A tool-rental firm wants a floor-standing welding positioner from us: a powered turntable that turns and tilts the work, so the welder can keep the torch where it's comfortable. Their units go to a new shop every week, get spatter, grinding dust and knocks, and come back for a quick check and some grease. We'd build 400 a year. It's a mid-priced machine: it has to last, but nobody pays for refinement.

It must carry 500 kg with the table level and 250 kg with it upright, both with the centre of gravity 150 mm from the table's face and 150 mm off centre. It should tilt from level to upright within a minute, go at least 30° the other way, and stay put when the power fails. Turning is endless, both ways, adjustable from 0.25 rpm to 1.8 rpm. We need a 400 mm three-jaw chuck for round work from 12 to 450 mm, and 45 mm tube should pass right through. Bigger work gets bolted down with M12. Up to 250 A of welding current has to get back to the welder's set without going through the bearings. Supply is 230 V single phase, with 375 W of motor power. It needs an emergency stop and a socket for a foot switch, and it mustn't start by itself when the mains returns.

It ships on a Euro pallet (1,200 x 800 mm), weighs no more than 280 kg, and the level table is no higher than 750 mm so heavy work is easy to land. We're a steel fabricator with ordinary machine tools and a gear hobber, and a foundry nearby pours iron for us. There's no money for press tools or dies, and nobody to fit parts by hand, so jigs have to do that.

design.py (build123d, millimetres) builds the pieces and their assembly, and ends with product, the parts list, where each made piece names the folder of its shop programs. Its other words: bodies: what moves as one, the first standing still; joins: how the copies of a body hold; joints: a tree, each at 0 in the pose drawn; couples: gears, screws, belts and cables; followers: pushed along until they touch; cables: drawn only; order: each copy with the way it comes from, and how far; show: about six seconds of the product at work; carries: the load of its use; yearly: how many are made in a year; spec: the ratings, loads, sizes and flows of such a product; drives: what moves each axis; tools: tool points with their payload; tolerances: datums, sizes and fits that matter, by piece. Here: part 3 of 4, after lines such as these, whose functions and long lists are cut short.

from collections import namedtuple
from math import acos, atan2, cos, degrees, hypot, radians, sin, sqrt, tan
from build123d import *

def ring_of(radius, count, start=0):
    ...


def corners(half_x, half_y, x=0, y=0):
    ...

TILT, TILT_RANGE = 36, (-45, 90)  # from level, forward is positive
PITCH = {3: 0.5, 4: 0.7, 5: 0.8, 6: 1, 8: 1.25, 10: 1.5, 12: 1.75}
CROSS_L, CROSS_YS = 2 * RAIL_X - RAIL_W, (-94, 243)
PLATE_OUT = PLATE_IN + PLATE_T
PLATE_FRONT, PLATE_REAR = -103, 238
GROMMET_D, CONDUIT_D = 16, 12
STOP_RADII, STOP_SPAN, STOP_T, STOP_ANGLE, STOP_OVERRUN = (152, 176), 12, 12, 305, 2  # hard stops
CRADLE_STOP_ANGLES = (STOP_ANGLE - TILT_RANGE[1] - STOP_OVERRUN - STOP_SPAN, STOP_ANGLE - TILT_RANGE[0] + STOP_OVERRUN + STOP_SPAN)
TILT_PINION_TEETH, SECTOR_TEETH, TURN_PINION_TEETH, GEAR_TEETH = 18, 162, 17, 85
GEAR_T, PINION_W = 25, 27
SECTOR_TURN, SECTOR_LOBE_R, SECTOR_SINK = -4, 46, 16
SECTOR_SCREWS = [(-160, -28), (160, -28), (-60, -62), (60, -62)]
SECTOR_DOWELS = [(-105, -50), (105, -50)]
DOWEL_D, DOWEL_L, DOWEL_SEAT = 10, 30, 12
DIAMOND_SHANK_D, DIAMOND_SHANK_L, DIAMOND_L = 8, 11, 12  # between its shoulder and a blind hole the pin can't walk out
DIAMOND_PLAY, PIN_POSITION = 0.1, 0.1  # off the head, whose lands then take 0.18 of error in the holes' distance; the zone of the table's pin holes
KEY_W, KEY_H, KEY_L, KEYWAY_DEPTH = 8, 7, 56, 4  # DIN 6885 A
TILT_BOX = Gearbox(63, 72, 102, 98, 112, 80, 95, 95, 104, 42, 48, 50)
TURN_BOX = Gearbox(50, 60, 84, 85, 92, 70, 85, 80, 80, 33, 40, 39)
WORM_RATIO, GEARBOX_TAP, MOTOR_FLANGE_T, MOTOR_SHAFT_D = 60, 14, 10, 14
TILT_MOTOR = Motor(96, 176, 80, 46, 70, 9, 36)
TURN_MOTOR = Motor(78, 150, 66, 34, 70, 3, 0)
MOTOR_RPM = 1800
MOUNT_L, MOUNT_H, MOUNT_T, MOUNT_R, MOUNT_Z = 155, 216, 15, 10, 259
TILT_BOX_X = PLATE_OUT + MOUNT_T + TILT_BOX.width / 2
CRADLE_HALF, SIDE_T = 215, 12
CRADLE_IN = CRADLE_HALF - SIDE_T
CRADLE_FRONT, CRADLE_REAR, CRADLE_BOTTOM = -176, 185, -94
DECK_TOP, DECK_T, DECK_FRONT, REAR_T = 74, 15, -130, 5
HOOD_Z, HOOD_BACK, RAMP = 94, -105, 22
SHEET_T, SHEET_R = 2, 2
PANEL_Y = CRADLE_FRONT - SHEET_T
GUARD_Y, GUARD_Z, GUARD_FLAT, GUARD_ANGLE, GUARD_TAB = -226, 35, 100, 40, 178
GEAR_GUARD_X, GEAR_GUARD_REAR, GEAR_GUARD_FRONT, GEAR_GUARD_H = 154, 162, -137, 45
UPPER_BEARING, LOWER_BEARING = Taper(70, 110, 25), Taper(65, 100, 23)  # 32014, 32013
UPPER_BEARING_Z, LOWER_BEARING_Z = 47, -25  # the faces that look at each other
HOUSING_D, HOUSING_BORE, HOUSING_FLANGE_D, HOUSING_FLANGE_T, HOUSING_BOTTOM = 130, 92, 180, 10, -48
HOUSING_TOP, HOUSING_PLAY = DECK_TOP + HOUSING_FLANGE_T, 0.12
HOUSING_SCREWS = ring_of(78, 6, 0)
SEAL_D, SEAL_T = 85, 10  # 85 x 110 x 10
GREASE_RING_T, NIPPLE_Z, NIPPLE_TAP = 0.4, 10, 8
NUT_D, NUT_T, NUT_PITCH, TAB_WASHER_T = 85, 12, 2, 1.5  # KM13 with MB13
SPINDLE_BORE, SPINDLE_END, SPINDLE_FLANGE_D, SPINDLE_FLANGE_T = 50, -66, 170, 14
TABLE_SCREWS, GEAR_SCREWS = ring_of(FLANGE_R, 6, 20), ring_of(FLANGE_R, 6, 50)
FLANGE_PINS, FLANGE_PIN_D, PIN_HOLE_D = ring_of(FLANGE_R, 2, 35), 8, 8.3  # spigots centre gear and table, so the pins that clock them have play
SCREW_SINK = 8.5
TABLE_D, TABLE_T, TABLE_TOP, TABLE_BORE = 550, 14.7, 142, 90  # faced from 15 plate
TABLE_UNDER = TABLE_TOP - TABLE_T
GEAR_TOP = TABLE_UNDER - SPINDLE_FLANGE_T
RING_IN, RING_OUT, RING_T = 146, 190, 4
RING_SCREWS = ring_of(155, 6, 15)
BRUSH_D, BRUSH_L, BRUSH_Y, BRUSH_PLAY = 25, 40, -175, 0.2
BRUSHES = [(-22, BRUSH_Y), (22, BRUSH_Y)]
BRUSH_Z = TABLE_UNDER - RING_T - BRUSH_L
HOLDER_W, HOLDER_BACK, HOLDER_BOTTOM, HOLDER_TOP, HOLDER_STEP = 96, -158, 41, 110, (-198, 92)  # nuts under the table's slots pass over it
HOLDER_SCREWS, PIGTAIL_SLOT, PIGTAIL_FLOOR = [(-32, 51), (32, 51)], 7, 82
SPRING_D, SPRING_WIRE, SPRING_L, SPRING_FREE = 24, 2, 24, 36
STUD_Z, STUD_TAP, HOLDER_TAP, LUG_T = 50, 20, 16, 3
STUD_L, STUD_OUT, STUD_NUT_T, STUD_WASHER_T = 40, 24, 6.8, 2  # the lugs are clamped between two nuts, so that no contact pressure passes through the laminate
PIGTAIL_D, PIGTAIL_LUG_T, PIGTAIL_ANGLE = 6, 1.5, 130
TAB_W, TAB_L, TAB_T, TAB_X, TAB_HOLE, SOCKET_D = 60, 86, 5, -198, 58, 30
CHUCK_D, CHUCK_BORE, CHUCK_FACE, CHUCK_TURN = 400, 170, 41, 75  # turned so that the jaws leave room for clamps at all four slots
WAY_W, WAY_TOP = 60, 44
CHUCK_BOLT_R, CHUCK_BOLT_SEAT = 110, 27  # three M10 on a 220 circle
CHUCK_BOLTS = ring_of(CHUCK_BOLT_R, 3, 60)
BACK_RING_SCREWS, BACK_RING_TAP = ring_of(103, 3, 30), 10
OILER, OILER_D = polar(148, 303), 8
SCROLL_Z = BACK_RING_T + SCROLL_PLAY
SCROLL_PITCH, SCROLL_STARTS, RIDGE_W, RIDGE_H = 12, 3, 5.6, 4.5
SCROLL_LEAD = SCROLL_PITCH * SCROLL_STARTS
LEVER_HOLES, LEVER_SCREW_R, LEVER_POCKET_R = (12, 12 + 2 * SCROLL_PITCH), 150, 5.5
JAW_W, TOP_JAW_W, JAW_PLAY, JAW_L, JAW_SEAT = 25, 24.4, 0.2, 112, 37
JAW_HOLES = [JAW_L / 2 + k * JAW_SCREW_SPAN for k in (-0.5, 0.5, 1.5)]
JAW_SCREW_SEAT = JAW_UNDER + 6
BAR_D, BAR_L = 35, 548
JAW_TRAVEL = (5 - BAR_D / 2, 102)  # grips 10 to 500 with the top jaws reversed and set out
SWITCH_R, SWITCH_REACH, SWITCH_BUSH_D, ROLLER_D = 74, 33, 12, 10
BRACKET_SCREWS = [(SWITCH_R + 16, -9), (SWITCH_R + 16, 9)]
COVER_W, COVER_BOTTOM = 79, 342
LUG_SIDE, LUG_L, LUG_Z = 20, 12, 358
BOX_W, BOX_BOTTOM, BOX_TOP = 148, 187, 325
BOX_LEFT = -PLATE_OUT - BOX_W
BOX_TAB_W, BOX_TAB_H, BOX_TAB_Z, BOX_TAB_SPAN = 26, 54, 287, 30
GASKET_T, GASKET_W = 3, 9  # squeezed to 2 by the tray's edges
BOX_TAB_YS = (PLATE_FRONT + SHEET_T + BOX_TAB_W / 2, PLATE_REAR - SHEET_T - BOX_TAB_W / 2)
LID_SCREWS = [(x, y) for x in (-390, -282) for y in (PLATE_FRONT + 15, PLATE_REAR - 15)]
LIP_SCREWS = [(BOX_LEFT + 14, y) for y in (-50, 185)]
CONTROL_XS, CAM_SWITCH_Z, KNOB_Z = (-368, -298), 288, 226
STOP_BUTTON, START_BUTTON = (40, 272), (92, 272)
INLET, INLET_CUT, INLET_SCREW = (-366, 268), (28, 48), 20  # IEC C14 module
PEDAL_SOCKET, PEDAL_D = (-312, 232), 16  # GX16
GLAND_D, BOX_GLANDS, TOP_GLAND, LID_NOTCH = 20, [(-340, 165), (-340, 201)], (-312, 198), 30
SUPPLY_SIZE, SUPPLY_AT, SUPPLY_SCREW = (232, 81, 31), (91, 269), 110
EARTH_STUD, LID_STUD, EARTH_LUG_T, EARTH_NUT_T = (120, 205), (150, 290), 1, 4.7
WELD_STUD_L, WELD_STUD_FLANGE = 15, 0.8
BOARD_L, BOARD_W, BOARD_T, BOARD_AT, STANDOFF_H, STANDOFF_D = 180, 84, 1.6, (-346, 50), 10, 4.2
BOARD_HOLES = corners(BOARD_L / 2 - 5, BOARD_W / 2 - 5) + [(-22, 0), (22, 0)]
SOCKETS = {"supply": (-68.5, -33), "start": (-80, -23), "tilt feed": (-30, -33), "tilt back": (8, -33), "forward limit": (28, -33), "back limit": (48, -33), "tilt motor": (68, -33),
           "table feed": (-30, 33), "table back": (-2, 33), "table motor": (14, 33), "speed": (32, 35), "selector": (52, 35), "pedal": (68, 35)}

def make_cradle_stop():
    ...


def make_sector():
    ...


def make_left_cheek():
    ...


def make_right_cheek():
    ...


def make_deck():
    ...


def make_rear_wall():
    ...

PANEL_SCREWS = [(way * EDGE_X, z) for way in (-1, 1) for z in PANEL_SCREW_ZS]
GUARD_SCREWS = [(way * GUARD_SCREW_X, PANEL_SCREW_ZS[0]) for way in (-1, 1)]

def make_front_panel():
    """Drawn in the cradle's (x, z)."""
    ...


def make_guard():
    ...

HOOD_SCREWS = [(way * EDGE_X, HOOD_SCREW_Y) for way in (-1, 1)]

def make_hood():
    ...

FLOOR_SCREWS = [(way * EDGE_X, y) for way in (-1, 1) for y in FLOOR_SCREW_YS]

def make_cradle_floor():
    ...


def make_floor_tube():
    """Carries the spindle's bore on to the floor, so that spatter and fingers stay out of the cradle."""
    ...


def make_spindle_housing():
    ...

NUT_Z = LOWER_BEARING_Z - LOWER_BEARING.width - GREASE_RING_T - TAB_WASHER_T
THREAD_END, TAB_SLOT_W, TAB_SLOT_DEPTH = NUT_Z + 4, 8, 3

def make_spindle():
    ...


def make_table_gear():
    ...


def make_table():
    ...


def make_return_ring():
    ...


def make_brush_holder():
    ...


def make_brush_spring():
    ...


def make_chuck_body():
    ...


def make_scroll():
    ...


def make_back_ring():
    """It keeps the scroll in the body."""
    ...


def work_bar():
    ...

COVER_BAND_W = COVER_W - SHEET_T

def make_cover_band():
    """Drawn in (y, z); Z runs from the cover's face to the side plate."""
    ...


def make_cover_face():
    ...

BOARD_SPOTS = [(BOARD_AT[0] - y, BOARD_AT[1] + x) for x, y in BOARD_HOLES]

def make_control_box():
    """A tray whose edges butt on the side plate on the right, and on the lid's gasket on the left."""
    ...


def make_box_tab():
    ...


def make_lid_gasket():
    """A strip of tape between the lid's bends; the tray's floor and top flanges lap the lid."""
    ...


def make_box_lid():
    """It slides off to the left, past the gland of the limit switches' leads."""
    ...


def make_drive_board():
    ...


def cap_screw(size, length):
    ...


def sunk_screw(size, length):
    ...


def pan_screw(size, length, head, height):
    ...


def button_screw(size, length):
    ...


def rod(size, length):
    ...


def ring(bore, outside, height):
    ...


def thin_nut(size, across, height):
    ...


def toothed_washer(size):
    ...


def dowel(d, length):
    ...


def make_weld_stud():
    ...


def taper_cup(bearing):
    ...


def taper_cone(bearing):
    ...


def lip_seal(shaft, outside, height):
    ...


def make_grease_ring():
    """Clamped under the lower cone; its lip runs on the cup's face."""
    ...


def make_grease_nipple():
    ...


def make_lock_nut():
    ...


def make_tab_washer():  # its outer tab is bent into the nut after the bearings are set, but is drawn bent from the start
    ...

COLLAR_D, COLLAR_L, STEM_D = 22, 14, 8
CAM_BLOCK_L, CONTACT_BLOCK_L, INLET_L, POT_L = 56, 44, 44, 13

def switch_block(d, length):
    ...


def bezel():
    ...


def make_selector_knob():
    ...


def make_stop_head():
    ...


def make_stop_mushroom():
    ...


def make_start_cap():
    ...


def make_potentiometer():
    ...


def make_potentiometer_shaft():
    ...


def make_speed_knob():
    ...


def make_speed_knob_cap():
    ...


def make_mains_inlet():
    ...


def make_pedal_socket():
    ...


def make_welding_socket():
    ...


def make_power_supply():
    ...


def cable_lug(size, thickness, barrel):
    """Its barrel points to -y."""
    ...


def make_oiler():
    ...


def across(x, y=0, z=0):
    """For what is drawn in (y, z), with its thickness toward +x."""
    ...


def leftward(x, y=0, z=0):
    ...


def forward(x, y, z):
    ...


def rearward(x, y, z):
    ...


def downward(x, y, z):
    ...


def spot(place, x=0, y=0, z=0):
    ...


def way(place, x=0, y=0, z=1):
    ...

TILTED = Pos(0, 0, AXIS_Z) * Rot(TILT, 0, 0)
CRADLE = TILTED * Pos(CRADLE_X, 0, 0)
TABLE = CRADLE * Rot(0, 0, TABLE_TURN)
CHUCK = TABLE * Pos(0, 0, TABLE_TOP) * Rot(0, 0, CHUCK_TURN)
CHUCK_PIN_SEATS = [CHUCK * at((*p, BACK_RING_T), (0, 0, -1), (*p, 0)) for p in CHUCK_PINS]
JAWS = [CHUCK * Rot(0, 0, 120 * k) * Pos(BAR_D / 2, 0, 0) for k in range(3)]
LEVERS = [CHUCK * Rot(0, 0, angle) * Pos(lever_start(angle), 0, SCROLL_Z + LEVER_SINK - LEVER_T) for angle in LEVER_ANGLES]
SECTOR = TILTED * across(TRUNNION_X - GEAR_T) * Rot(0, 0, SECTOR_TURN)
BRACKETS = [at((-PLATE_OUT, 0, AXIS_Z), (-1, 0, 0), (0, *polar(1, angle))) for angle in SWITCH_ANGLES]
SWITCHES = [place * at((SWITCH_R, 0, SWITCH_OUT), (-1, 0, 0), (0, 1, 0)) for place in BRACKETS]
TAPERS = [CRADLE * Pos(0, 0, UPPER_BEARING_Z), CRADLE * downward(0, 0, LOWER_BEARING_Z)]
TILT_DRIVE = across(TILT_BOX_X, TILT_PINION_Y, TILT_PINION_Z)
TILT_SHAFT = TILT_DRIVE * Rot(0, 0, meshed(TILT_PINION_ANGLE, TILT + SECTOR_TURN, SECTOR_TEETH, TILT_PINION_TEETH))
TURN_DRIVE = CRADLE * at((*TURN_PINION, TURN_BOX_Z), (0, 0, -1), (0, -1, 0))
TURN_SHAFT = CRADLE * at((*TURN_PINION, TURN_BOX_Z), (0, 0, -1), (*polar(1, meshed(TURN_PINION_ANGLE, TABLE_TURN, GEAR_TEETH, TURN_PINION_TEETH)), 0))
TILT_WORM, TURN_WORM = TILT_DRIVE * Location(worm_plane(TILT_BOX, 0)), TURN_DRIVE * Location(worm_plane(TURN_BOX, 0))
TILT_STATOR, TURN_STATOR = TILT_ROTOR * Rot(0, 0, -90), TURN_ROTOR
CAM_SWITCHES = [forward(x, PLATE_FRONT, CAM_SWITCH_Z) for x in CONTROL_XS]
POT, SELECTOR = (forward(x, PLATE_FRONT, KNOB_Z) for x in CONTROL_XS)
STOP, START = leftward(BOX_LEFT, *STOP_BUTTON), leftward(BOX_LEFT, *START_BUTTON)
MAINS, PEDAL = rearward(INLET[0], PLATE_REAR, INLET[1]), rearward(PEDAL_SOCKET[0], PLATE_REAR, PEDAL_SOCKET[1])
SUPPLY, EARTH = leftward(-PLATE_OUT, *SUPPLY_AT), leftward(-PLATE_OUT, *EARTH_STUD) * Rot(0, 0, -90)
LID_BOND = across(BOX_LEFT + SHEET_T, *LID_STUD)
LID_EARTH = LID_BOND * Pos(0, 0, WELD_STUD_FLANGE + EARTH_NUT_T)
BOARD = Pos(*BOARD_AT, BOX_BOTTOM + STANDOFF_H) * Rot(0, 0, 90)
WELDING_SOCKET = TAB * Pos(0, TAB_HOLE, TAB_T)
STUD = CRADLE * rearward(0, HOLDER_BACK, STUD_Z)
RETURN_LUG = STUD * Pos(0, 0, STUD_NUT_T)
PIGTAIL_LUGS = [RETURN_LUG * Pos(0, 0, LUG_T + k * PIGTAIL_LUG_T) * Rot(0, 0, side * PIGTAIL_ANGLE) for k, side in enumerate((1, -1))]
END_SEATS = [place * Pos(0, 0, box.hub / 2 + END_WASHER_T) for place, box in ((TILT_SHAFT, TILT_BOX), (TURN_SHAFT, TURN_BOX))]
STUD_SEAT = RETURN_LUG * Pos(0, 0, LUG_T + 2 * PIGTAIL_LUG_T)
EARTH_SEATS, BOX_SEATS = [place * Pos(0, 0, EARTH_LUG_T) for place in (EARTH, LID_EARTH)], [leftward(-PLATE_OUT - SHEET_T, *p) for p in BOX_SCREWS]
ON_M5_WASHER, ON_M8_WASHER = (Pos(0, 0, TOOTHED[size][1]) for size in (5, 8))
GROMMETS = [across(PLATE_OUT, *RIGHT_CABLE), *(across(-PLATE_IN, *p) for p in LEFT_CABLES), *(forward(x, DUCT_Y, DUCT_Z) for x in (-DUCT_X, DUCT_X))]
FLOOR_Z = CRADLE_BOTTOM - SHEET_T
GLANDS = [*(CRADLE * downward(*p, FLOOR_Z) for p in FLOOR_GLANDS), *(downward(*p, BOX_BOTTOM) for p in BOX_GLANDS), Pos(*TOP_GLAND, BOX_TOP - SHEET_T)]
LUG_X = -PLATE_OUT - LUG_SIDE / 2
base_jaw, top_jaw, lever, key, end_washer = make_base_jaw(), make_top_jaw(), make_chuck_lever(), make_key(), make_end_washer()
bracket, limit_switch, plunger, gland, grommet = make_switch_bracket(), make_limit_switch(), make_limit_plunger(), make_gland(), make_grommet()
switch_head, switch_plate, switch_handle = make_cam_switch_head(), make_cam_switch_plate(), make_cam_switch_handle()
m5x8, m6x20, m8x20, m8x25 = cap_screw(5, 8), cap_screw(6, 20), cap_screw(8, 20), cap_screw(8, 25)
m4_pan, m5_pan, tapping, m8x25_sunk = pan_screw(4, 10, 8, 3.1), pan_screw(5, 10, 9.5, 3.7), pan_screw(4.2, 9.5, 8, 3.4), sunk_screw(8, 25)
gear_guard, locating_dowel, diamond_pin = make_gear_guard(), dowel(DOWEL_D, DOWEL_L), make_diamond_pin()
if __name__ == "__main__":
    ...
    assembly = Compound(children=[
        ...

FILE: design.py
        *[place * ON_M8_WASHER * m8x20 for place in END_SEATS],  # End screw
        *[place * downward(*p, -box.width / 2 - plate) * m8x25_sunk for place, box, plate in ((TILT_DRIVE, TILT_BOX, MOUNT_T), (TURN_DRIVE, TURN_BOX, DECK_T)) for p in ring_of(box.circle / 2, 4, 45)],  # Gearbox screw
        *[place * downward(*p, -8) * m6x20 for place, box in ((TILT_STATOR, TILT_BOX), (TURN_STATOR, TURN_BOX)) for p in corners(box.holes, box.holes)],  # Motor screw
        CRADLE * Pos(0, 0, DECK_TOP - DECK_T) * make_deck(),  # Deck-1
        CRADLE * across(-CRADLE_HALF) * make_left_cheek(),  # Left cheek-1
        CRADLE * across(CRADLE_IN) * make_right_cheek(),  # Right cheek-1
        CRADLE * forward(0, CRADLE_REAR, CRADLE_BOTTOM) * make_rear_wall(),  # Rear wall-1
        *[CRADLE * Pos(0, 0, DECK_TOP + GEAR_GUARD_H / 2) * Rot(0, turn, 0) * gear_guard for turn in (0, 180)],  # Gear guard
        *[CRADLE * across(-CRADLE_HALF - STOP_T) * Rot(0, 0, angle) * make_cradle_stop() for angle in CRADLE_STOP_ANGLES],  # Cradle stop
        SECTOR * make_sector(),  # Sector-1
        *[SECTOR * Pos(*p, GEAR_T - SECTOR_SINK) * cap_screw(10, 20) for p in SECTOR_SCREWS],  # Sector screw
        SECTOR * Pos(*SECTOR_DOWELS[0], -DOWEL_SEAT) * locating_dowel,  # Sector dowel-1
        SECTOR * Pos(*SECTOR_DOWELS[1], 0) * diamond_pin,  # Diamond pin-1
        CRADLE * forward(0, CRADLE_FRONT, 0) * make_front_panel(),  # Front panel-1
        CRADLE * make_guard(),  # Guard-1
        CRADLE * make_hood(),  # Hood-1
        CRADLE * Pos(0, 0, FLOOR_Z) * make_cradle_floor(),  # Cradle floor-1
        CRADLE * Pos(0, 0, CRADLE_BOTTOM) * make_floor_tube(),  # Floor tube-1
        *[CRADLE * forward(x, PANEL_Y, z) * m4_pan for x, z in PANEL_SCREWS],  # Panel screw
        *[CRADLE * forward(x, PANEL_Y, z) * tapping for x, z in GUARD_SCREWS],  # Guard screw
        *[CRADLE * Pos(*p, HOOD_Z + SHEET_T) * button_screw(4, 10) for p in HOOD_SCREWS],  # Hood screw
        *[CRADLE * downward(*p, FLOOR_Z) * m4_pan for p in FLOOR_SCREWS],  # Floor screw
        CRADLE * make_spindle_housing(),  # Spindle housing-1
        *[CRADLE * Pos(*p, HOUSING_TOP) * sunk_screw(8, 20) for p in HOUSING_SCREWS],  # Housing screw
        TAPERS[0] * taper_cup(UPPER_BEARING),  # Upper bearing cup-1
        TAPERS[0] * taper_cone(UPPER_BEARING),  # Upper bearing cone-1
        TAPERS[1] * taper_cup(LOWER_BEARING),  # Lower bearing cup-1
        TAPERS[1] * taper_cone(LOWER_BEARING),  # Lower bearing cone-1
        CRADLE * Pos(0, 0, HOUSING_TOP - SEAL_T - 1) * lip_seal(SEAL_D, UPPER_BEARING.outside, SEAL_T),  # Spindle seal-1
        TABLE * make_spindle(),  # Spindle-1
        CRADLE * across((HOUSING_D - HOUSING_PLAY) / 2, 0, NIPPLE_Z) * make_grease_nipple(),  # Grease nipple-1
        TABLE * Pos(0, 0, LOWER_BEARING_Z - LOWER_BEARING.width) * make_grease_ring(),  # Grease ring-1
        TABLE * Pos(0, 0, NUT_Z) * make_tab_washer(),  # Tab washer-1
        TABLE * Pos(0, 0, NUT_Z - NUT_T) * make_lock_nut(),  # Lock nut-1
        TABLE * Pos(0, 0, GEAR_TOP - GEAR_T) * make_table_gear(),  # Table gear-1
        *[TABLE * downward(*p, GEAR_TOP - GEAR_T + SCREW_SINK) * m8x25 for p in GEAR_SCREWS],  # Gear screw
        *[TABLE * Pos(*p, GEAR_TOP - 15) * dowel(FLANGE_PIN_D, 40) for p in FLANGE_PINS],  # Flange dowel
        TABLE * Pos(0, 0, TABLE_UNDER) * make_table(),  # Table-1
        *[TABLE * Pos(*p, TABLE_TOP) * m8x25_sunk for p in TABLE_SCREWS],  # Table screw
        TABLE * Pos(0, 0, TABLE_UNDER - RING_T) * make_return_ring(),  # Return ring-1
        *[TABLE * downward(*p, TABLE_UNDER - RING_T) * sunk_screw(4, 10) for p in RING_SCREWS],  # Ring screw
        CRADLE * make_brush_holder(),  # Brush holder-1
        *[CRADLE * forward(x, GUARD_Y, z) * pan_screw(5, 16, 9.5, 3.7) for x, z in HOLDER_SCREWS],  # Holder screw
        *[CRADLE * Pos(*p, BRUSH_Z - SPRING_L) * make_brush_spring() for p in BRUSHES],  # Brush spring

        *[CRADLE * Pos(*p, BRUSH_Z) * dowel(BRUSH_D, BRUSH_L) for p in BRUSHES],  # Brush
        RETURN_LUG * cable_lug(8, LUG_T, 15),  # Return lug-1
        *[place * cable_lug(8, PIGTAIL_LUG_T, PIGTAIL_D + 1) for place in PIGTAIL_LUGS],  # Pigtail lug
        STUD * Pos(0, 0, STUD_OUT) * rod(8, STUD_L),  # Return stud-1
        STUD_SEAT * ring(8.4, 18, STUD_WASHER_T),  # Stud washer-1
        *[place * thin_nut(8, 13, STUD_NUT_T) for place in (STUD, STUD_SEAT * Pos(0, 0, STUD_WASHER_T))],  # Stud nut
        WELDING_SOCKET * make_welding_socket(),  # Welding socket-1
        WELDING_SOCKET * downward(0, 0, -TAB_T) * thin_nut(SOCKET_D, 36, 8),  # Socket nut-1
        CHUCK * make_chuck_body(),  # Chuck body-1
        CHUCK_PIN_SEATS[0] * Pos(0, 0, -DOWEL_SEAT) * locating_dowel,  # Chuck dowel-1
        CHUCK_PIN_SEATS[1] * diamond_pin,  # Diamond pin-2
        CHUCK * Pos(*OILER, CHUCK_FACE) * make_oiler(),  # Oiler-1
        CHUCK * Pos(0, 0, SCROLL_Z) * make_scroll(),  # Scroll-1
        *[place * lever for place in LEVERS],  # Chuck lever
        *[place * downward(x, 0, 0) * sunk_screw(6, 14) for place in LEVERS for x in LEVER_HOLES],  # Lever screw
        CHUCK * make_back_ring(),  # Back ring-1
        *[CHUCK * downward(*p, 0) * sunk_screw(4, 12) for p in BACK_RING_SCREWS],  # Back ring screw
        *[CHUCK * Pos(*p, CHUCK_BOLT_SEAT) * cap_screw(10, 40) for p in CHUCK_BOLTS],  # Chuck bolt
        *[place * base_jaw for place in JAWS],  # Base jaw
        *[place * Pos(0, 0, JAW_SEAT) * top_jaw for place in JAWS],  # Top jaw
        *[place * downward(x, 0, JAW_SCREW_SEAT) * cap_screw(6, 16) for place in JAWS for x in JAW_HOLES[:2]],  # Jaw screw
        CHUCK * work_bar(),  # Work bar-1
        *[place * bracket for place in BRACKETS],  # Switch bracket
        *[place * Pos(*p, SHEET_T) * m5x8 for place in BRACKETS for p in BRACKET_SCREWS],  # Bracket screw
        *[place * limit_switch for place in SWITCHES],  # Limit switch
        *[place * plunger for place in SWITCHES],  # Limit plunger
        *[place * Pos(0, 0, SHEET_T) * thin_nut(SWITCH_BUSH_D, 14, 3) for place in SWITCHES],  # Switch nut
        across(-PLATE_OUT - COVER_BAND_W) * make_cover_band(),  # Cover band-1
        across(-PLATE_OUT - COVER_W) * make_cover_face(),  # Cover face-1
        *[place * m5_pan for place in (forward(LUG_X, PLATE_FRONT, LUG_Z), rearward(LUG_X, PLATE_REAR, LUG_Z))],  # Cover screw
        Pos() * make_control_box(),  # Control box-1
        *[leftward(-PLATE_OUT, y, BOX_TAB_Z) * make_box_tab() for y in BOX_TAB_YS],  # Box tab
        Pos() * make_box_lid(),  # Box lid-1
        *[across(BOX_LEFT + SHEET_T, y, (BOX_BOTTOM + BOX_TOP - SHEET_T + SHEET_R) / 2) * make_lid_gasket() for y in (PLATE_FRONT + GASKET_W / 2, PLATE_REAR - GASKET_W / 2)],  # Lid gasket
        *[place * ON_M5_WASHER * m5x8 for place in BOX_SEATS],  # Box screw
        *[place * tapping for place in (*(Pos(*p, BOX_TOP) for p in LID_SCREWS), *(downward(*p, BOX_BOTTOM - SHEET_T) for p in LIP_SCREWS))],  # Lid screw
        *[place * gland for place in GLANDS],  # Gland
        *[place * downward(0, 0, -SHEET_T) * thin_nut(GLAND_D, 26, 5) for place in GLANDS],  # Gland nut
        *[place * switch_head for place in CAM_SWITCHES],  # Cam switch
        *[place * switch_plate for place in CAM_SWITCHES],  # Cam switch plate
        *[place * switch_handle for place in CAM_SWITCHES],  # Cam switch handle
        *[place * switch_block(43, CAM_BLOCK_L) for place in CAM_SWITCHES],  # Cam switch block
        SELECTOR * bezel(),  # Selector-1
        SELECTOR * Rot(0, 0, 45) * make_selector_knob(),  # Selector knob-1
        STOP * make_stop_head(),  # Stop button-1
        STOP * make_stop_mushroom(),  # Stop mushroom-1
        START * bezel(),  # Start button-1
        START * make_start_cap(),  # Start cap-1
        *[place * switch_block(32, CONTACT_BLOCK_L) for place in (SELECTOR, STOP, START)],  # Contact block
        POT * make_potentiometer(),  # Potentiometer-1
        POT * make_potentiometer_shaft(),  # Potentiometer shaft-1
        POT * thin_nut(7, 10, 2),  # Potentiometer nut-1
        POT * make_speed_knob(),  # Speed knob-1
        POT * make_speed_knob_cap(),  # Speed knob cap-1
        MAINS * make_mains_inlet(),  # Mains inlet-1
        *[MAINS * Pos(side * INLET_SCREW, 0, 3) * tapping for side in (-1, 1)],  # Inlet screw
        PEDAL * make_pedal_socket(),  # Pedal socket-1
        PEDAL * downward(0, 0, -SHEET_T) * thin_nut(PEDAL_D, 19, 3),  # Pedal socket nut-1
        SUPPLY * make_power_supply(),  # Power supply-1
        *[SUPPLY * Pos(side * SUPPLY_SCREW, 0, 3) * m5x8 for side in (-1, 1)],  # Supply screw
        *[place * cable_lug(5, EARTH_LUG_T, 6) for place in (EARTH, LID_EARTH)],  # Earth lug
        *[place * toothed_washer(5) for place in (*EARTH_SEATS, *BOX_SEATS)],  # Toothed washer
        EARTH_SEATS[0] * ON_M5_WASHER * m5x8,  # Earth screw-1
        LID_BOND * make_weld_stud(),  # Lid earth stud-1
        *[place * thin_nut(5, 8, EARTH_NUT_T) for place in (LID_BOND * Pos(0, 0, WELD_STUD_FLANGE), EARTH_SEATS[1] * ON_M5_WASHER)],  # Earth nut
        BOARD * make_drive_board(),  # Drive board-1
        *[Pos(*p, BOX_BOTTOM) * ring(3, STANDOFF_D, STANDOFF_H) for p in BOARD_SPOTS],  # Standoff
        *[BOARD * Pos(*p, BOARD_T) * pan_screw(3, 6, 5.6, 2.4) for p in BOARD_HOLES],  # Board screw
    ])


# ---------------------------------------------------------------- product


def some(name, first, last=None):
    return [f"{name}-{k}" for k in (range(first, last + 1) if last else range(1, first + 1))]


def made(name, material, finish, **more):
    return {name: {"folder": name.lower().replace(" ", "_"), "material": material, "finish": finish, **more}}


def bought(name, what, finish=None, grams=None, material=None, **more):
    given = {"bought": what, "finish": finish, "grams": grams, "material": material, **more}
    return {name: {word: value for word, value in given.items() if value}}


def thread(male, d, pitch, start, end, x=0, y=0):
    return {"male": male, "d": d, "pitch": pitch, "from": [x, y, start], "to": [x, y, end]}


def gearbox_name(box):
    return f"worm gearbox size {box.centres:03d}, {WORM_RATIO}:1, oil filled"


def motor_name(motor, watts):
    brake = " and spring-applied brake 48 V 1 N m" if motor.brake_l else ""
    return f"DC motor 48 V {watts} W {MOTOR_RPM} rpm with planetary gearbox {motor.ratio}:1{brake}"


def drive_pieces(name, box, motor, watts, gearbox_grams, motor_grams):
    unit, gear_motor = gearbox_name(box), motor_name(motor, watts)
    taps = [thread(False, 8, 1.25, -box.width / 2, GEARBOX_TAP - box.width / 2, *p) for p in ring_of(box.circle / 2, 4, 45)]
    taps += [{"male": False, "d": 6, "pitch": 1, "from": [box.neck, y, z], "to": [box.neck - MOTOR_FLANGE_T - 2, y, z]} for y, z in corners(box.holes, box.holes, box.centres)]
    share = lambda part: round(gearbox_grams * part)
    return {
        **bought(f"{name} gearbox", unit, "aluminium", share(0.45), "aluminium A380", threads=taps),
        **bought(f"{name} gearbox hub", unit, "steel", share(0.15), "steel"),
        **bought(f"{name} worm wheel", unit, "bronze", share(0.17), "bronze"),
        **bought(f"{name} worm", unit, "steel", share(0.06), "steel"),
        **bought(f"{name} gearbox cap", unit, "black rubber", 15, "steel"),
        **bought(f"{name} gearbox seal", unit, "black rubber", 20, "rubber NBR"),
        **bought(f"{name} wheel bearing", unit, "steel", share(0.04), "steel"),
        **bought(f"{name} worm bearing", unit, "steel", share(0.02), "steel"),
        **bought(f"{name} motor", gear_motor, "#2b2b2d paint", round(0.54 * motor_grams), "steel"),
        **bought(f"{name} motor end", gear_motor, "#77726e paint", round(0.06 * motor_grams), "aluminium A380"),
        **bought(f"{name} armature", gear_motor, "copper", round(0.32 * motor_grams), "steel"),
        **bought(f"{name} motor shaft", gear_motor, "steel", round(0.08 * motor_grams), "steel"),
    }


def gearbox_fixed(name):
    return [f"{name} gearbox-1", f"{name} gearbox cap-1", *some(f"{name} gearbox seal", 2), *some(f"{name} wheel bearing", 2), *some(f"{name} worm bearing", 2)]


def gearbox_copies(name):
    return [*gearbox_fixed(name), f"{name} gearbox hub-1", f"{name} worm wheel-1", f"{name} worm-1"]


def motor_copies(name):
    return [f"{name} motor-1", f"{name} motor end-1", f"{name} armature-1", f"{name} motor shaft-1"]


def drive_bodies(name, k):
    return {f"{name.lower()} pinion": [f"{name} pinion-1", f"{name} gearbox hub-1", f"{name} worm wheel-1", f"Key-{k}", f"End washer-{k}", f"Lock washer-{k + 2}", f"End screw-{k}"],
            f"{name.lower()} worm": [f"{name} worm-1", f"{name} motor shaft-1"], f"{name.lower()} armature": [f"{name} armature-1"]}


def joint(name, kind, on, place, axis=(0, 0, 1), moves=None, **more):
    return {"name": name, "type": kind, "on": on, "moves": moves or name, "at": spot(place), "axis": way(place, *axis), **more}


def drive_couples(name, axis, wheel, ratio, motor):
    pinion, worm, armature = (f"{name.lower()} {part}" for part in ("pinion", "worm", "armature"))
    return [{"follows": pinion, "drive": axis, "ratio": -ratio, "between": [f"{name} pinion-1", wheel]},
            {"follows": worm, "drive": pinion, "ratio": WORM_RATIO, "between": [f"{name} worm-1", f"{name} worm wheel-1"], "unit": True},
            {"follows": armature, "drive": worm, "ratio": motor.ratio, "between": [f"{name} armature-1", f"{name} motor shaft-1"], "unit": True}]


def put(copies, direction=None, travel=60):
    step = {"put": [copies] if isinstance(copies, str) else copies}
    return {**step, "from": direction, "travel": travel} if direction else step


def group(name, *steps):
    return {"group": name, "steps": list(steps)}


def run(body, place, *points):
    """Points of a cable as (x, y, z) or (x, y, z, direction) in that place."""
    return [[body, spot(place, *p[:3]), *([way(place, *p[3])] if len(p) > 3 else [])] for p in points]


def cable(d, finish, *runs):
    return {"d": d, "finish": finish, "through": [point for points in runs for point in points]}


def fixed(*points):
    return run("frame", Pos(), *points)


BLUE, GREEN = "#1ca3e8 paint", "#3d8c76 paint"
S235, C45, DC01 = "mild steel S235", "steel C45", "steel DC01"
LEFT, RIGHT, FRONT, REAR, ABOVE, BELOW = [-1, 0, 0], [1, 0, 0], [0, -1, 0], [0, 1, 0], [0, 0, 1], [0, 0, -1]
OVER, UNDER, AHEAD, BEHIND = way(CRADLE), way(CRADLE, z=-1), way(CRADLE, 0, -1, 0), way(CRADLE, 0, 1, 0)
FLANGE_UNIT, LIMIT_SWITCH = "flange bearing unit UCF207", "limit switch with roller plunger, 10 A 125 V DC"
CAM_SWITCH, SELECTOR_SWITCH, STOP_SWITCH = "cam switch operator 48 x 48, 1-0-2", "selector switch 22 mm, two positions", "emergency stop button 22 mm, latching"
START_SWITCH = "push button 22 mm, momentary"
POTENTIOMETER, KNOB = "potentiometer 10k linear", "control knob 27 mm for a 6 mm knurled shaft"
COLLAR = [thread(True, COLLAR_D, 1.5, 0, -COLLAR_L)]
BLOCK = [thread(False, COLLAR_D, 1.5, -SHEET_T, -SHEET_T - COLLAR_L - 2)]
TILT_RATIO, TURN_RATIO = SECTOR_TEETH / TILT_PINION_TEETH, GEAR_TEETH / TURN_PINION_TEETH
TILT_RPM = MOTOR_RPM / (TILT_MOTOR.ratio * WORM_RATIO * TILT_RATIO)
TABLE_RPM = MOTOR_RPM / (TURN_MOTOR.ratio * WORM_RATIO * TURN_RATIO)
JAW_RATE = SCROLL_LEAD / 360


def plugged(socket, pin=0, rise=34, leaving=False):
    """The last stretch of a lead, down into its socket on the drive board."""
    x, y = SOCKETS[socket]
    points = run("frame", BOARD, *((x + pin, y, z, ABOVE if leaving else BELOW) for z in (rise, BOARD_T + 1)))
    return points[::-1] if leaving else points


def through(body, place, before, after, outward=True):
    """A straight passage along that place's axis."""
    return run(body, place, *((0, 0, z, ABOVE if outward else BELOW) for z in (before, after)))


INLET_Y, BLOCK_Y, STOP_X = PLATE_REAR - INLET_L, PLATE_FRONT + SHEET_T + CAM_BLOCK_L, BOX_LEFT + SHEET_T + CONTACT_BLOCK_L
TERMINAL_X, MAINS_Y, DC_Y, SUPPLY_Z = -PLATE_OUT - 16, SUPPLY_AT[0] + 101, SUPPLY_AT[0] - 101, SUPPLY_AT[1]
LIVE_Z, NEUTRAL_Z, PLUS_Z, MINUS_Z = (SUPPLY_Z + rise for rise in (31, 17, 24, -24))
CONDUIT, WIRE, CORE, SIGNAL, LOOP = "black rubber", 2.6, 5, 3.5, 2
# The two loops under the cradle are as long as the ends of the tilt range need.
TABLE_CONDUIT = [*through("frame", GLANDS[2], -10, 40), *through("frame", GROMMETS[1], -26, 4), *fixed((-200, 140, 92), (-198, 78, 150), (-202, 46, 230), (-198, 62, 292)),
                 *run("cradle", CRADLE, (-178, -15, -195), (-150, 45, -178), (-100, 45, -165), (-92, -8, -172), (-135, -30, -168)),
                 *through("cradle", GLANDS[0], 36, -12, False), *run("cradle", TURN_STATOR, (0, -TURN_MOTOR.d / 2 - 12, -TURN_MOTOR.lead, REAR))]
RETURN_LEAD = [*run("cradle", CRADLE, (0, HOLDER_BACK + STUD_NUT_T + 7.5, STUD_Z - 29, BELOW), (-34, -112, -48), (-100, -20, -52), (-142, 80, -46)), *through("cradle", GLANDS[1], -10, 36),
               *run("cradle", CRADLE, (-100, 140, -178), (-20, 140, -178)), *fixed((-40, 305, 335), (-170, 345, 270), (-210, 346, 210), (-207, 338, 146), (-203, 294, 112)),
               *through("frame", WELDING_SOCKET, -82, -40)]
TILT_CONDUIT = [*through("frame", GLANDS[3], -10, 34), *through("frame", GROMMETS[2], -24, 4), *fixed((-196, 160, 78), (-180, 150, 44)), *through("frame", GROMMETS[3], 8, -8, False),
                *fixed((-130, CROSS_YS[1] + 14, 30, RIGHT), (130, CROSS_YS[1] + 14, 30, RIGHT)), *through("frame", GROMMETS[4], -8, 8), *fixed((180, 150, 44), (196, 160, 74)), *through("frame", GROMMETS[0], -18, 8),
                *fixed((TILT_BOX_X, 215, 140)), *run("frame", TILT_STATOR, *((0, -TILT_MOTOR.d / 2 - out, -TILT_MOTOR.lead, REAR) for out in (30, 12)))]
CABLES = [
    # Mains: live through the stop button, neutral, earth; the three wires to the lid have slack for taking it off
    cable(WIRE, "brown plastic", fixed((-373, INLET_Y, 282, FRONT), (-376, 110, 308), (-372, 10, 310), (-340, 22, 306), (-338, 47, 286), (STOP_X, 47, 278, LEFT))),
    cable(WIRE, "brown plastic", fixed((STOP_X, 33, 266, RIGHT), (-332, 20, 276), (-330, 14, 312), (-346, 70, 314), (-340, 150, 304), (-298, MAINS_Y - 12, LIVE_Z), (TERMINAL_X, MAINS_Y, LIVE_Z, RIGHT))),
    cable(WIRE, "blue plastic", fixed((-359, INLET_Y, 282, FRONT), (-345, 178, 280), (-325, 206, 278), (-298, 204, 284), (TERMINAL_X, MAINS_Y, NEUTRAL_Z, RIGHT))),
    cable(WIRE, "green plastic", fixed((-366, INLET_Y, 254, FRONT), (-345, 172, 250), (-305, 180, 222), (-266, 168, 206), (-256.5, EARTH_STUD[0] + 18.5, EARTH_STUD[1], FRONT))),
    cable(WIRE, "green plastic", fixed((-258, EARTH_STUD[0] + 18.5, EARTH_STUD[1] + 1, REAR), (-272, 165, 214), (-298, 184, 234), (TERMINAL_X, MAINS_Y, MINUS_Z, RIGHT))),
    cable(WIRE, "green plastic", fixed((-370, INLET_Y, 254, FRONT), (-372, 160, 262), (-368, 122, 276), (-380, 118, 250), (-390, 146, 250)), run("frame", LID_EARTH, (0, -18.5, 3, REAR))),
    # 48 V to the board
    cable(WIRE, "red plastic", fixed((TERMINAL_X, DC_Y, PLUS_Z, LEFT), (-300, DC_Y - 3, PLUS_Z - 9)), plugged("supply", 2.5, 50)),
    cable(WIRE, "black plastic", fixed((TERMINAL_X, DC_Y, MINUS_Z, LEFT), (-295, DC_Y - 6, MINUS_Z)), plugged("supply", -2.5, 26)),
    # Start loop: board, both cam switches' zero contacts, start button, board
    cable(LOOP, "white plastic", plugged("start", -1.25, 50, True), fixed((-314, -22, 268), (-298, -26, 272), (CONTROL_XS[1] + 8, BLOCK_Y, 274, FRONT))),
    cable(LOOP, "white plastic", fixed((CONTROL_XS[1] + 4, BLOCK_Y, 305, REAR), (-308, -24, 312), (-360, -24, 312), (CONTROL_XS[0] - 6, BLOCK_Y, 304, FRONT))),
    cable(LOOP, "white plastic", fixed((CONTROL_XS[0] + 10, BLOCK_Y, 276, REAR), (-346, -10, 262), (-334, 50, 252), (-334, 80, 268), (STOP_X, START_BUTTON[0] - 7, START_BUTTON[1] + 6, LEFT))),
    cable(LOOP, "white plastic", fixed((STOP_X, START_BUTTON[0] + 7, START_BUTTON[1] - 6, RIGHT), (-334, 92, 254), (-328, 50, 243), (-326, -8, 246)), plugged("start", 1.25, 30)),
    # Table motor: board, cam switch, board, conduit
    cable(CORE, "grey plastic", plugged("table feed", leaving=True), fixed((-380, -6, 266), (CONTROL_XS[0] - 8, BLOCK_Y, 280, FRONT))),
    cable(CORE, "grey plastic", fixed((CONTROL_XS[0] + 8, BLOCK_Y, 296, REAR), (-364, -8, 284), (-368, 16, 252)), plugged("table back", rise=24)),
    cable(CORE, "black plastic", plugged("table motor", rise=22, leaving=True), fixed((-366, 88, 243), (-346, 140, 244)), run("frame", GLANDS[2], (0, 0, -24, ABOVE)), TABLE_CONDUIT),
    cable(CONDUIT_D, CONDUIT, TABLE_CONDUIT),
    # Tilt motor: board, cam switch, board, limit switches, conduit
    cable(CORE, "grey plastic", plugged("tilt feed", leaving=True), fixed((-316, 2, 272), (CONTROL_XS[1] - 12, BLOCK_Y, 280, FRONT))),
    cable(CORE, "grey plastic", fixed((CONTROL_XS[1] - 10, BLOCK_Y, 300, REAR), (-312, 24, 294)), plugged("tilt back", rise=50)),
    cable(CORE, "grey plastic", plugged("forward limit", leaving=True), fixed((-316, 118, 280), (-316, 176, 286)), run("frame", GLANDS[4], (-3, 0, -16, ABOVE), (-3, 0, 30, ABOVE)),
          fixed((-312, 150, 392), (-304, 70, 376), (-301, 20, 374)), run("frame", SWITCHES[0], (0, 0, -27, ABOVE))),
    cable(CORE, "grey plastic", plugged("back limit", leaving=True), fixed((-308, 130, 268), (-309, 180, 280)), run("frame", GLANDS[4], (3, 0, -16, ABOVE), (3, 0, 30, ABOVE)),
          fixed((-304, 165, 420), (-301, 132, 482)), run("frame", SWITCHES[1], (0, 0, -27, ABOVE))),
    cable(CORE, "black plastic", plugged("tilt motor", rise=20, leaving=True), fixed((-318, 146, 244), (-328, 180, 240)), run("frame", GLANDS[3], (0, 0, -18, ABOVE)), TILT_CONDUIT),
    cable(CONDUIT_D, CONDUIT, TILT_CONDUIT),
    # Speed knob, selector, pedal socket
    cable(SIGNAL, "grey plastic", fixed((CONTROL_XS[0], PLATE_FRONT + SHEET_T + POT_L, KNOB_Z, REAR), (-360, 10, 236), (-368, 50, 246), (-382, 74, 246)), plugged("speed", rise=20)),
    cable(SIGNAL, "grey plastic", fixed((CONTROL_XS[1], PLATE_FRONT + SHEET_T + CONTACT_BLOCK_L, KNOB_Z, REAR), (-322, -40, 232), (-346, 0, 232), (-354, 70, 234), (-372, 96, 234)), plugged("selector", rise=18)),
    cable(SIGNAL, "grey plastic", run("frame", PEDAL, (0, 0, -12, BELOW)), fixed((-356, 188, 228), (-378, 144, 238)), plugged("pedal", rise=22)),
    # Welding return: pigtails, lead
    *[cable(PIGTAIL_D, "copper", run("cradle", CRADLE, (x, y + BRUSH_D / 2, 92, REAR), (1.3 * x, -149, 86)), run("cradle", lug, (0, -29, 3.5, REAR))) for (x, y), lug in zip(BRUSHES, PIGTAIL_LUGS)],
    cable(13, CONDUIT, RETURN_LEAD),
]

product = {
    "name": "Two-axis welding positioner, 500 kg",
    "yearly": 400,
    "pieces": {
        **{name: piece for kind in ("Foot pad", "Middle pad", "Base rail", "Front channel", "Rear channel", "Left plate", "Right plate", "Cross tube", "Adjuster block", "Cover lug", "Socket tab", "Gearbox plate",
                                    "Deck", "Left cheek", "Right cheek", "Rear wall", "Floor tube", "Trunnion cap", "Frame stop", "Cradle stop") for name, piece in made(kind, S235, BLUE).items()},
        **{name: piece for kind in ("Front panel", "Guard", "Hood", "Cradle floor", "Gear guard", "Pinion guard", "Cover band", "Cover face", "Control box", "Box tab", "Box lid") for name, piece in made(kind, DC01, BLUE).items()},
        **made("Trunnion", C45, "steel"),
        **made("Sector", C45, "blackened steel"),
        **made("Tilt pinion", "case-hardening steel 16MnCr5", "steel"),
        **made("Table pinion", "case-hardening steel 16MnCr5", "steel"),
        **made("End washer", S235, "blackened steel"),
        **made("Limit cam", S235, "zinc steel"),
        **made("Switch bracket", DC01, "zinc steel"),
        **made("Spindle housing", "structural steel S355", "blackened steel"),
        **made("Spindle", C45, "steel", threads=[thread(True, LOWER_BEARING.bore, NUT_PITCH, SPINDLE_END, THREAD_END)]),
        **made("Table gear", "alloy steel 42CrMo4", "blackened steel"),
        **made("Table", S235, "blackened steel"),
        **made("Return ring", "copper", "copper"),
        **made("Brush holder", "phenolic laminate", "#5a3520 plastic"),
        **made("Brush spring", "spring steel", "steel"),
        **made("Chuck body", "cast iron", GREEN, inside="cast iron"),
        **made("Scroll", "alloy steel 42CrMo4", "steel"),
        **made("Chuck lever", S235, "zinc steel"),
        **made("Back ring", S235, "blackened steel"),
        **made("Base jaw", "alloy steel 42CrMo4", "steel"),
        **made("Top jaw", "case-hardening steel 16MnCr5", "blackened steel"),
        **made("Drive board", "FR4", "green plastic"),
        **drive_pieces("Tilt", TILT_BOX, TILT_MOTOR, 175, 6200, 7000),
        **bought("Rating plate", gearbox_name(TILT_BOX), "black paint", 2, "aluminium"),
        **bought("Tilt brake", motor_name(TILT_MOTOR, 175), "black paint", 600, "steel"),
        **drive_pieces("Table", TURN_BOX, TURN_MOTOR, 200, 3500, 4200),
        **bought("Work bar", f"bright steel bar {BAR_D} mm, sample work", "stainless steel", 4140, "steel", prop=True),
        **bought("Flange bearing", FLANGE_UNIT, "#26272a paint", 1200, "cast iron"),
        **bought("Flange bearing ring", FLANGE_UNIT, "steel", 300, "steel"),
        **bought("Upper bearing cup", "tapered roller bearing 32014", "steel", 290, "steel"),
        **bought("Upper bearing cone", "tapered roller bearing 32014", "steel", 560, "steel"),
        **bought("Lower bearing cup", "tapered roller bearing 32013", "steel", 210, "steel"),
        **bought("Lower bearing cone", "tapered roller bearing 32013", "steel", 420, "steel"),
        **bought("Spindle seal", "radial shaft seal 85 x 110 x 10", "black rubber", 55, "rubber NBR"),
        **bought("Lock nut", "bearing lock nut KM13", "steel", 200, "steel", threads=[thread(False, LOWER_BEARING.bore, NUT_PITCH, 0, NUT_T)]),
        **bought("Grease ring", "Nilos sealing ring 32013 XAV", "zinc steel", 20, "steel"),
        **bought("Grease nipple", "grease nipple DIN 71412 A M6", "zinc steel", 3, "steel", threads=[thread(True, 6, 1, 0, -5.5)]),
        **bought("Diamond pin", f"diamond locating pin {DOWEL_D - DIAMOND_PLAY} x {DIAMOND_L}, hardened and ground, press-in shank {DIAMOND_SHANK_D} p6", "steel", 10, "steel"),
        **bought("Tab washer", "tab washer MB13", "steel", 20, "steel"),
        **bought("Key", f"parallel key DIN 6885 A {KEY_W} x {KEY_H} x {KEY_L}", "steel", 24, "steel"),
        **bought("Oiler", "ball oiler 8 mm, press-in", "brass", 4, "brass"),
        **bought("Brush", "copper-graphite earthing brush 25 x 40 with pigtail, 150 A", "copper", 105, "copper"),
        **bought("Return lug", "cable lug 50 mm2 M8", "copper", 25, "copper"),
        **bought("Pigtail lug", "cable lug 16 mm2 M8", "copper", 8, "copper"),
        **bought("Return stud", f"ROD M8x{STUD_L}", "brass", material="brass"),
        **bought("Stud nut", "ISO4032 M8", "brass", material="brass"),
        **bought("Stud washer", "conical spring washer DIN 6796 M8, drawn flat", "zinc steel", 3, "steel"),
        **bought("Lid earth stud", f"weld stud ISO 13918 PT M5 x {WELD_STUD_L}", "copper", 2, "steel", threads=[thread(True, 5, PITCH[5], WELD_STUD_FLANGE, WELD_STUD_L)]),
        **bought("Earth lug", "ring terminal M5", "zinc steel", 2, "copper"),
        **bought("Toothed washer", "toothed lock washer DIN 6797 A M5", "zinc steel", 0.2, "steel"),
        **bought("Lock washer", "toothed lock washer DIN 6797 A M8", "zinc steel", 0.7, "steel"),
        **bought("Welding socket", "insulated welding panel socket 35-50, 400 A", "black plastic", 110, "brass", threads=[thread(True, SOCKET_D, 1.5, 0, -22)]),
        **bought("Socket nut", "insulating lock nut M30 x 1.5", "black plastic", 8, "PA6", threads=[thread(False, SOCKET_D, 1.5, 0, 8)]),
        **bought("Gland", "cable gland M20 x 1.5", "black plastic", 12, "PA6", threads=[thread(True, GLAND_D, 1.5, 0, -10)]),
        **bought("Gland nut", "gland lock nut M20 x 1.5", "black plastic", 2, "PA6", threads=[thread(False, GLAND_D, 1.5, 0, 5)]),
        **bought("Grommet", "push-in cable grommet 16 mm", "black rubber", 2, "rubber"),
        **bought("Lid gasket", f"self-adhesive closed-cell foam sealing tape {GASKET_W} x {GASKET_T}", "black rubber", 0.6, "foam"),
        **bought("Limit switch", LIMIT_SWITCH, "black plastic", 50, "bakelite", threads=[thread(True, SWITCH_BUSH_D, 1, 0, 16)]),
        **bought("Limit plunger", LIMIT_SWITCH, "steel", 12, "steel"),
        **bought("Switch nut", "panel nut M12 x 1", "zinc steel", 1.3, "steel", threads=[thread(False, SWITCH_BUSH_D, 1, 0, 3)]),
        **bought("Cam switch", CAM_SWITCH, "black plastic", 20, "PA6", threads=COLLAR),
        **bought("Cam switch plate", CAM_SWITCH, "#dcdde0 plastic", 4, "PC"),
        **bought("Cam switch handle", CAM_SWITCH, "black plastic", 12, "PA6"),
        **bought("Cam switch block", "reversing cam switch block with locking ring, two poles, 20 A, a third contact that is closed at 0 and a fourth that is open there", "dark grey plastic", 90, "PA6", threads=BLOCK),
        **bought("Selector", SELECTOR_SWITCH, "chrome", 25, "zinc", threads=COLLAR),
        **bought("Selector knob", SELECTOR_SWITCH, "black plastic", 6, "PA6"),
        **bought("Stop button", STOP_SWITCH, "yellow plastic", 15, "PA6", threads=COLLAR),
        **bought("Stop mushroom", STOP_SWITCH, "red plastic", 14, "PA6"),
        **bought("Start button", START_SWITCH, "chrome", 25, "zinc", threads=COLLAR),
        **bought("Start cap", START_SWITCH, "green plastic", 4, "PA6"),
        **bought("Contact block", "switch contact block with locking ring, 1 NO + 1 NC, 230 V 10 A", "dark grey plastic", 30, "PA6", threads=BLOCK),
        **bought("Potentiometer", POTENTIOMETER, "zinc steel", 20, "steel", threads=[thread(True, 7, 0.75, -SHEET_T, 7 - SHEET_T)]),
        **bought("Potentiometer shaft", POTENTIOMETER, "brass", 6, "brass"),
        **bought("Potentiometer nut", "panel nut M7 x 0.75", "zinc steel", 1, "steel", threads=[thread(False, 7, 0.75, 0, 2)]),
        **bought("Speed knob", KNOB, "black plastic", 7, "ABS"),
        **bought("Speed knob cap", KNOB, "aluminium", 1, "aluminium"),
        **bought("Mains inlet", "IEC C14 mains inlet 230 V with switch, fuse T4A and filter", "black plastic", 85, "PA6"),
        **bought("Pedal socket", "foot switch socket GX16, two pins", "chrome", 10, "zinc", threads=[thread(True, PEDAL_D, 1, 0, -12)]),
        **bought("Pedal socket nut", "panel nut M16 x 1", "zinc steel", 3, "steel", threads=[thread(False, PEDAL_D, 1, 0, 3)]),
        **bought("Power supply", "enclosed power supply 230 V to 48 V 500 W, constant-current limit, conduction cooled", "aluminium", 900, "aluminium"),
        **{name: {"bought": standard, "finish": "steel" if "2338" in standard else "zinc steel"} for standard, names in {
            "ISO4762 M12x30": ["Bearing screw"], "ISO4762 M10x40": ["Chuck bolt"], "ISO4762 M10x20": ["Sector screw"],
            "ISO4762 M8x25": ["Plate screw", "Gear screw"], "ISO4762 M8x20": ["Trunnion screw", "Cap screw", "End screw"],
            "ISO4762 M6x20": ["Motor screw"], "ISO4762 M6x16": ["Jaw screw"], "ISO4762 M5x8": ["Bracket screw", "Box screw", "Supply screw", "Earth screw", "Pinion guard screw"],
            "ISO10642 M8x25": ["Gearbox screw", "Table screw"], "ISO10642 M8x20": ["Housing screw"], "ISO10642 M4x12": ["Back ring screw"], "ISO10642 M6x14": ["Lever screw"], "ISO10642 M4x10": ["Ring screw"],
            "ISO7045 M5x16": ["Holder screw"], "ISO4032 M5": ["Earth nut"], "ISO7045 M5x10": ["Cover screw"], "ISO7045 M4x10": ["Panel screw", "Floor screw"], "ISO7380 M4x10": ["Hood screw"], "ISO7045 M3x6": ["Board screw"],
            "TAPPING 4.2x9.5": ["Guard screw", "Lid screw", "Inlet screw"], "ISO4017 M8x45": ["Jack screw"], "ISO7089 M12": ["Bearing washer"], "ISO7089 M8": ["Plate washer"],
            "ISO2338 10x30": ["Sector dowel", "Chuck dowel"], "ISO2338 8x40": ["Flange dowel"], "ISO2338 4x14": ["Cam pin"], "STANDOFF M3x10": ["Standoff"]}.items() for name in names},
    },
    "bodies": {
        "frame": ["Left plate-1", "Right plate-1"],
        "cradle": ["Deck-1", "Left cheek-1", "Right cheek-1", "Rear wall-1", *some("Cradle stop", 2), "Sector-1", *some("Sector screw", 4), "Sector dowel-1", "Diamond pin-1", *some("Trunnion", 2), *some("Trunnion screw", 8),
                   *some("Flange bearing ring", 2), "Trunnion cap-1", "Limit cam-1", "Cam pin-1", *some("Cap screw", 2), "Front panel-1", "Guard-1", "Hood-1", "Cradle floor-1", *some("Panel screw", 4),
                   *some("Guard screw", 2), *some("Hood screw", 2), *some("Floor screw", 4), "Spindle housing-1", *some("Housing screw", 6), "Upper bearing cup-1", "Lower bearing cup-1", "Spindle seal-1", "Grease nipple-1",
                   *gearbox_fixed("Table"), "Table motor-1", "Table motor end-1", *some("Gearbox screw", 5, 8), *some("Motor screw", 5, 8), "Brush holder-1", *some("Holder screw", 2), *some("Brush spring", 2), *some("Brush", 2),
                   "Return lug-1", *some("Pigtail lug", 2), "Return stud-1", *some("Stud nut", 2), "Stud washer-1", *some("Lock washer", 2), *some("Gland", 2), *some("Gland nut", 2), *some("Gear guard", 2), "Floor tube-1"],
        "table": ["Table-1", "Spindle-1", "Upper bearing cone-1", "Lower bearing cone-1", "Tab washer-1", "Lock nut-1", "Table gear-1", *some("Gear screw", 6), *some("Flange dowel", 2), *some("Table screw", 6),
                  "Return ring-1", *some("Ring screw", 6), "Grease ring-1", "Chuck body-1", "Chuck dowel-1", "Diamond pin-2", "Oiler-1", "Back ring-1", *some("Back ring screw", 3), *some("Chuck bolt", 3)],
        "scroll": ["Scroll-1", *some("Chuck lever", 2), *some("Lever screw", 4)],
        **{f"jaw {k}": [f"Base jaw-{k}", f"Top jaw-{k}", *some("Jaw screw", 2 * k - 1, 2 * k)] for k in (1, 2, 3)},
        "work": ["Work bar-1"],
        **drive_bodies("Tilt", 1),
        **drive_bodies("Table", 2),
        "forward limit": ["Limit plunger-1"],
        "back limit": ["Limit plunger-2"],
        "table switch": ["Cam switch handle-1"],
        "tilt switch": ["Cam switch handle-2"],
        "speed knob": ["Potentiometer shaft-1", "Speed knob-1", "Speed knob cap-1"],
        "selector": ["Selector knob-1"],
        "stop button": ["Stop mushroom-1"],
        "start button": ["Start cap-1"],
    },

    "joins": [
        # The screws of trunnions, gears, table and chuck, and the jack screws, are set with thread locker, which is not listed
        # MIG fillet welds, stitched on the gear guards, and along the sides only on the stops; the switch cover's corner seam and the box's tabs are TIG welded; the lid's tape is self-adhesive
        *[[f"Foot pad-{k}", f"Base rail-{(k + 1) // 2}", "weld"] for k in (1, 2, 3, 4)],
        *[[piece, f"Base rail-{k}", "weld"] for k, plate in ((1, "Left plate-1"), (2, "Right plate-1")) for piece in (f"Middle pad-{k}", "Front channel-1", "Rear channel-1", plate)],
        *[[tube, plate, "weld"] for tube in some("Cross tube", 2) for plate in ("Left plate-1", "Right plate-1")],
        ["Adjuster block-1", "Right plate-1", "weld"], ["Cover lug-1", "Left plate-1", "weld"], ["Cover lug-2", "Left plate-1", "weld"], ["Socket tab-1", "Cross tube-2", "weld"],
        *[[piece, cheek, "weld"] for piece in ("Deck-1", "Rear wall-1") for cheek in ("Left cheek-1", "Right cheek-1")],
        *[[piece, "Deck-1", "weld"] for piece in ("Rear wall-1", *some("Gear guard", 2))],
        ["Frame stop-1", "Left plate-1", "weld"], *[[block, "Left cheek-1", "weld"] for block in some("Cradle stop", 2)],
        *[[tab, "Control box-1", "weld"] for tab in some("Box tab", 2)], *[[tape, "Box lid-1", "glue"] for tape in some("Lid gasket", 2)],
        ["Lid earth stud-1", "Box lid-1", "weld"], ["Floor tube-1", "Cradle floor-1", "weld"], ["Cover band-1", "Cover face-1", "weld"],
        *[[f"Grommet-{k + 1}", wall, "press"] for k, wall in enumerate(("Right plate-1", "Left plate-1", "Left plate-1", "Rear channel-1", "Rear channel-1"))],
        *[[piece, "Spindle housing-1", "press"] for piece in ("Upper bearing cup-1", "Lower bearing cup-1", "Spindle seal-1")],
        *[[pin, "Right cheek-1", "press"] for pin in ("Sector dowel-1", "Diamond pin-1")],
        *[[pin, "Chuck body-1", "press"] for pin in ("Chuck dowel-1", "Diamond pin-2")],
        *[[pin, "Spindle-1", "press"] for pin in some("Flange dowel", 2)],
        *[[standoff, "Control box-1", "press"] for standoff in some("Standoff", 6)],
        *[[cone, "Spindle-1", "press"] for cone in ("Upper bearing cone-1", "Lower bearing cone-1")],
        ["Cam pin-1", "Trunnion-2", "press"], ["Oiler-1", "Chuck body-1", "press"], ["Speed knob-1", "Potentiometer shaft-1", "press"],
    ],
    "joints": [
        joint("tilt", "hinge", "frame", TILTED, (1, 0, 0), "cradle", range=[end - TILT for end in TILT_RANGE]),
        joint("rotation", "hinge", "cradle", TABLE, moves="table"),
        joint("tilt pinion", "hinge", "frame", TILT_SHAFT),
        joint("tilt worm", "hinge", "frame", TILT_WORM),
        joint("tilt armature", "hinge", "frame", TILT_WORM),
        joint("table pinion", "hinge", "cradle", TURN_SHAFT, (0, 0, -1)),
        joint("table worm", "hinge", "cradle", TURN_WORM),
        joint("table armature", "hinge", "cradle", TURN_WORM),
        # The scroll has no stops: the jaws close on each other at one end, and wind out of it at the other
        joint("scroll", "hinge", "table", CHUCK, range=[end / JAW_RATE for end in JAW_TRAVEL], holds_by=["Scroll-1", "Base jaw-1"]),
        *[joint(f"jaw {k + 1}", "slide", "table", place * Pos(JAW_L, 0, JAW_SEAT), (1, 0, 0), range=list(JAW_TRAVEL), comes_out=True) for k, place in enumerate(JAWS)],
        joint("work", "slide", "table", CHUCK, range=[0, 150], loose=True),
        *[joint(name, "slide", "frame", place, (0, 0, -1), range=[0, 4]) for name, place in zip(("forward limit", "back limit"), SWITCHES)],
        *[joint(name, "hinge", "frame", CAM_SWITCHES[k], range=[-45, 45], holds_by=[f"Cam switch-{k + 1}", f"Cam switch handle-{k + 1}"]) for k, name in enumerate(("table switch", "tilt switch"))],
        joint("speed knob", "hinge", "frame", POT, range=[-140, 140], holds_by=["Potentiometer-1", "Potentiometer shaft-1"]),
        joint("selector", "hinge", "frame", SELECTOR, range=[-90, 0], holds_by=["Selector-1", "Selector knob-1"]),
        joint("stop button", "slide", "frame", STOP, (0, 0, -1), range=[0, 4], holds_by=["Stop button-1", "Stop mushroom-1"]),
        joint("start button", "slide", "frame", START, (0, 0, -1), range=[0, 3], holds_by="hand"),
    ],
    "couples": [
        *drive_couples("Tilt", "tilt", "Sector-1", TILT_RATIO, TILT_MOTOR),
        *drive_couples("Table", "rotation", "Table gear-1", TURN_RATIO, TURN_MOTOR),
        *[{"follows": f"jaw {k}", "drive": "scroll", "ratio": JAW_RATE, "between": [f"Base jaw-{k}", "Scroll-1"], "starts": SCROLL_STARTS} for k in (1, 2, 3)],
    ],
    "followers": [{"joint": name, "between": [f"Limit plunger-{k + 1}", "Limit cam-1"], "toward": -1} for k, name in enumerate(("forward limit", "back limit"))],
    # The worm boxes set the rated torques (170 and 95 N m at their outputs) and the board's current limits (4.6 and 8.3 A) the peaks; the worms hold without power, and the tilt motor's brake with them.
    "drives": [
        {"joint": "tilt", "by": ["Tilt motor-1", "Tilt armature-1"], "rated": 1400, "peak": 1880, "speed": round(6 * TILT_RPM, 2)},
        {"joint": "rotation", "by": ["Table motor-1", "Table armature-1"], "rated": 430, "peak": 680, "speed": 6 * TABLE_RPM},
    ],
    "tools": [{"on": "Chuck body-1", "at": spot(CHUCK, z=WAY_TOP), "payload_kg": 500}],
    # Supply rails
    #   230 V AC, 2.2 A: inlet with switch, T4A fuse and filter, stop button (NC), power supply; earth goes to its own studs on the left plate and the box's lid.
    #   48 V DC, 10.5 A: power supply to the drive board, where relay K1 passes it to both drives. The stop button cuts it, and K1 drops out.
    #   12 V DC, 50 mA: made on the board for its pulse-width modulator, current amplifiers, comparators and gate driver.
    # Start button: pulls K1 in through the contacts that both cam switches close at 0; K1 then holds itself. Nothing moves when the stop is released or the mains returns.
    # Table motor, 5.2 A, limited to 8.3 A: fuse F1, shunt R7 (its current raises the duty, so 0.2 rpm holds under load), MOSFET Q1, left cam switch (reverses), conduit through the left plate and the cradle's floor.
    # Tilt motor, limited to 4.6 A: fuse F2, shunt R13, MOSFET Q2, right cam switch (reverses), both limit switches (NC, each bridged by a diode, on coded plugs), conduit through the rear channel.
    # Tilt brake, 0.2 A: from K1 through fuse F2 and the right cam switch's fourth contact, so it opens only while that switch is turned, and shuts when K1 drops out.
    # Overload: over 6.4 A at the table motor or 3.6 A at the tilt motor shuts both MOSFETs and drops K1, in a jam after 1.5 s. A suppressor diode lies across each motor and the brake.
    # Speed knob, selector and pedal socket: signal leads to the board; selector or pedal lets the modulator run; trimmer RV2 sets the knob's low end to 0.2 rpm. The pedal plugs in from outside.
    # Welding return, 300 A: table, copper ring, two brushes, their pigtails, the lugs on the brass stud, 50 mm2 lead, insulated socket.
    # The leads to motors and switches have two cores, the speed knob's and the two between board and tilt switch three, and the tilt motor's four, two of them for its brake; each is drawn as one cable
    "cables": CABLES,
    "order": [
        put([*some("Foot pad", 4), *some("Middle pad", 2)]),
        put(some("Base rail", 2), ABOVE),
        put(["Front channel-1", "Rear channel-1"], ABOVE),
        put("Left plate-1", ABOVE),
        put(some("Cross tube", 2), RIGHT),
        put("Right plate-1", RIGHT),
        put("Adjuster block-1", RIGHT),
        put(some("Cover lug", 2), LEFT),
        put("Socket tab-1", ABOVE),
        put("Frame stop-1", RIGHT, 25),
        put(some("Grommet", 3), RIGHT, 25),
        put(some("Grommet", 4, 5), FRONT, 25),
        put("Welding socket-1", ABOVE),
        put("Socket nut-1", BELOW),
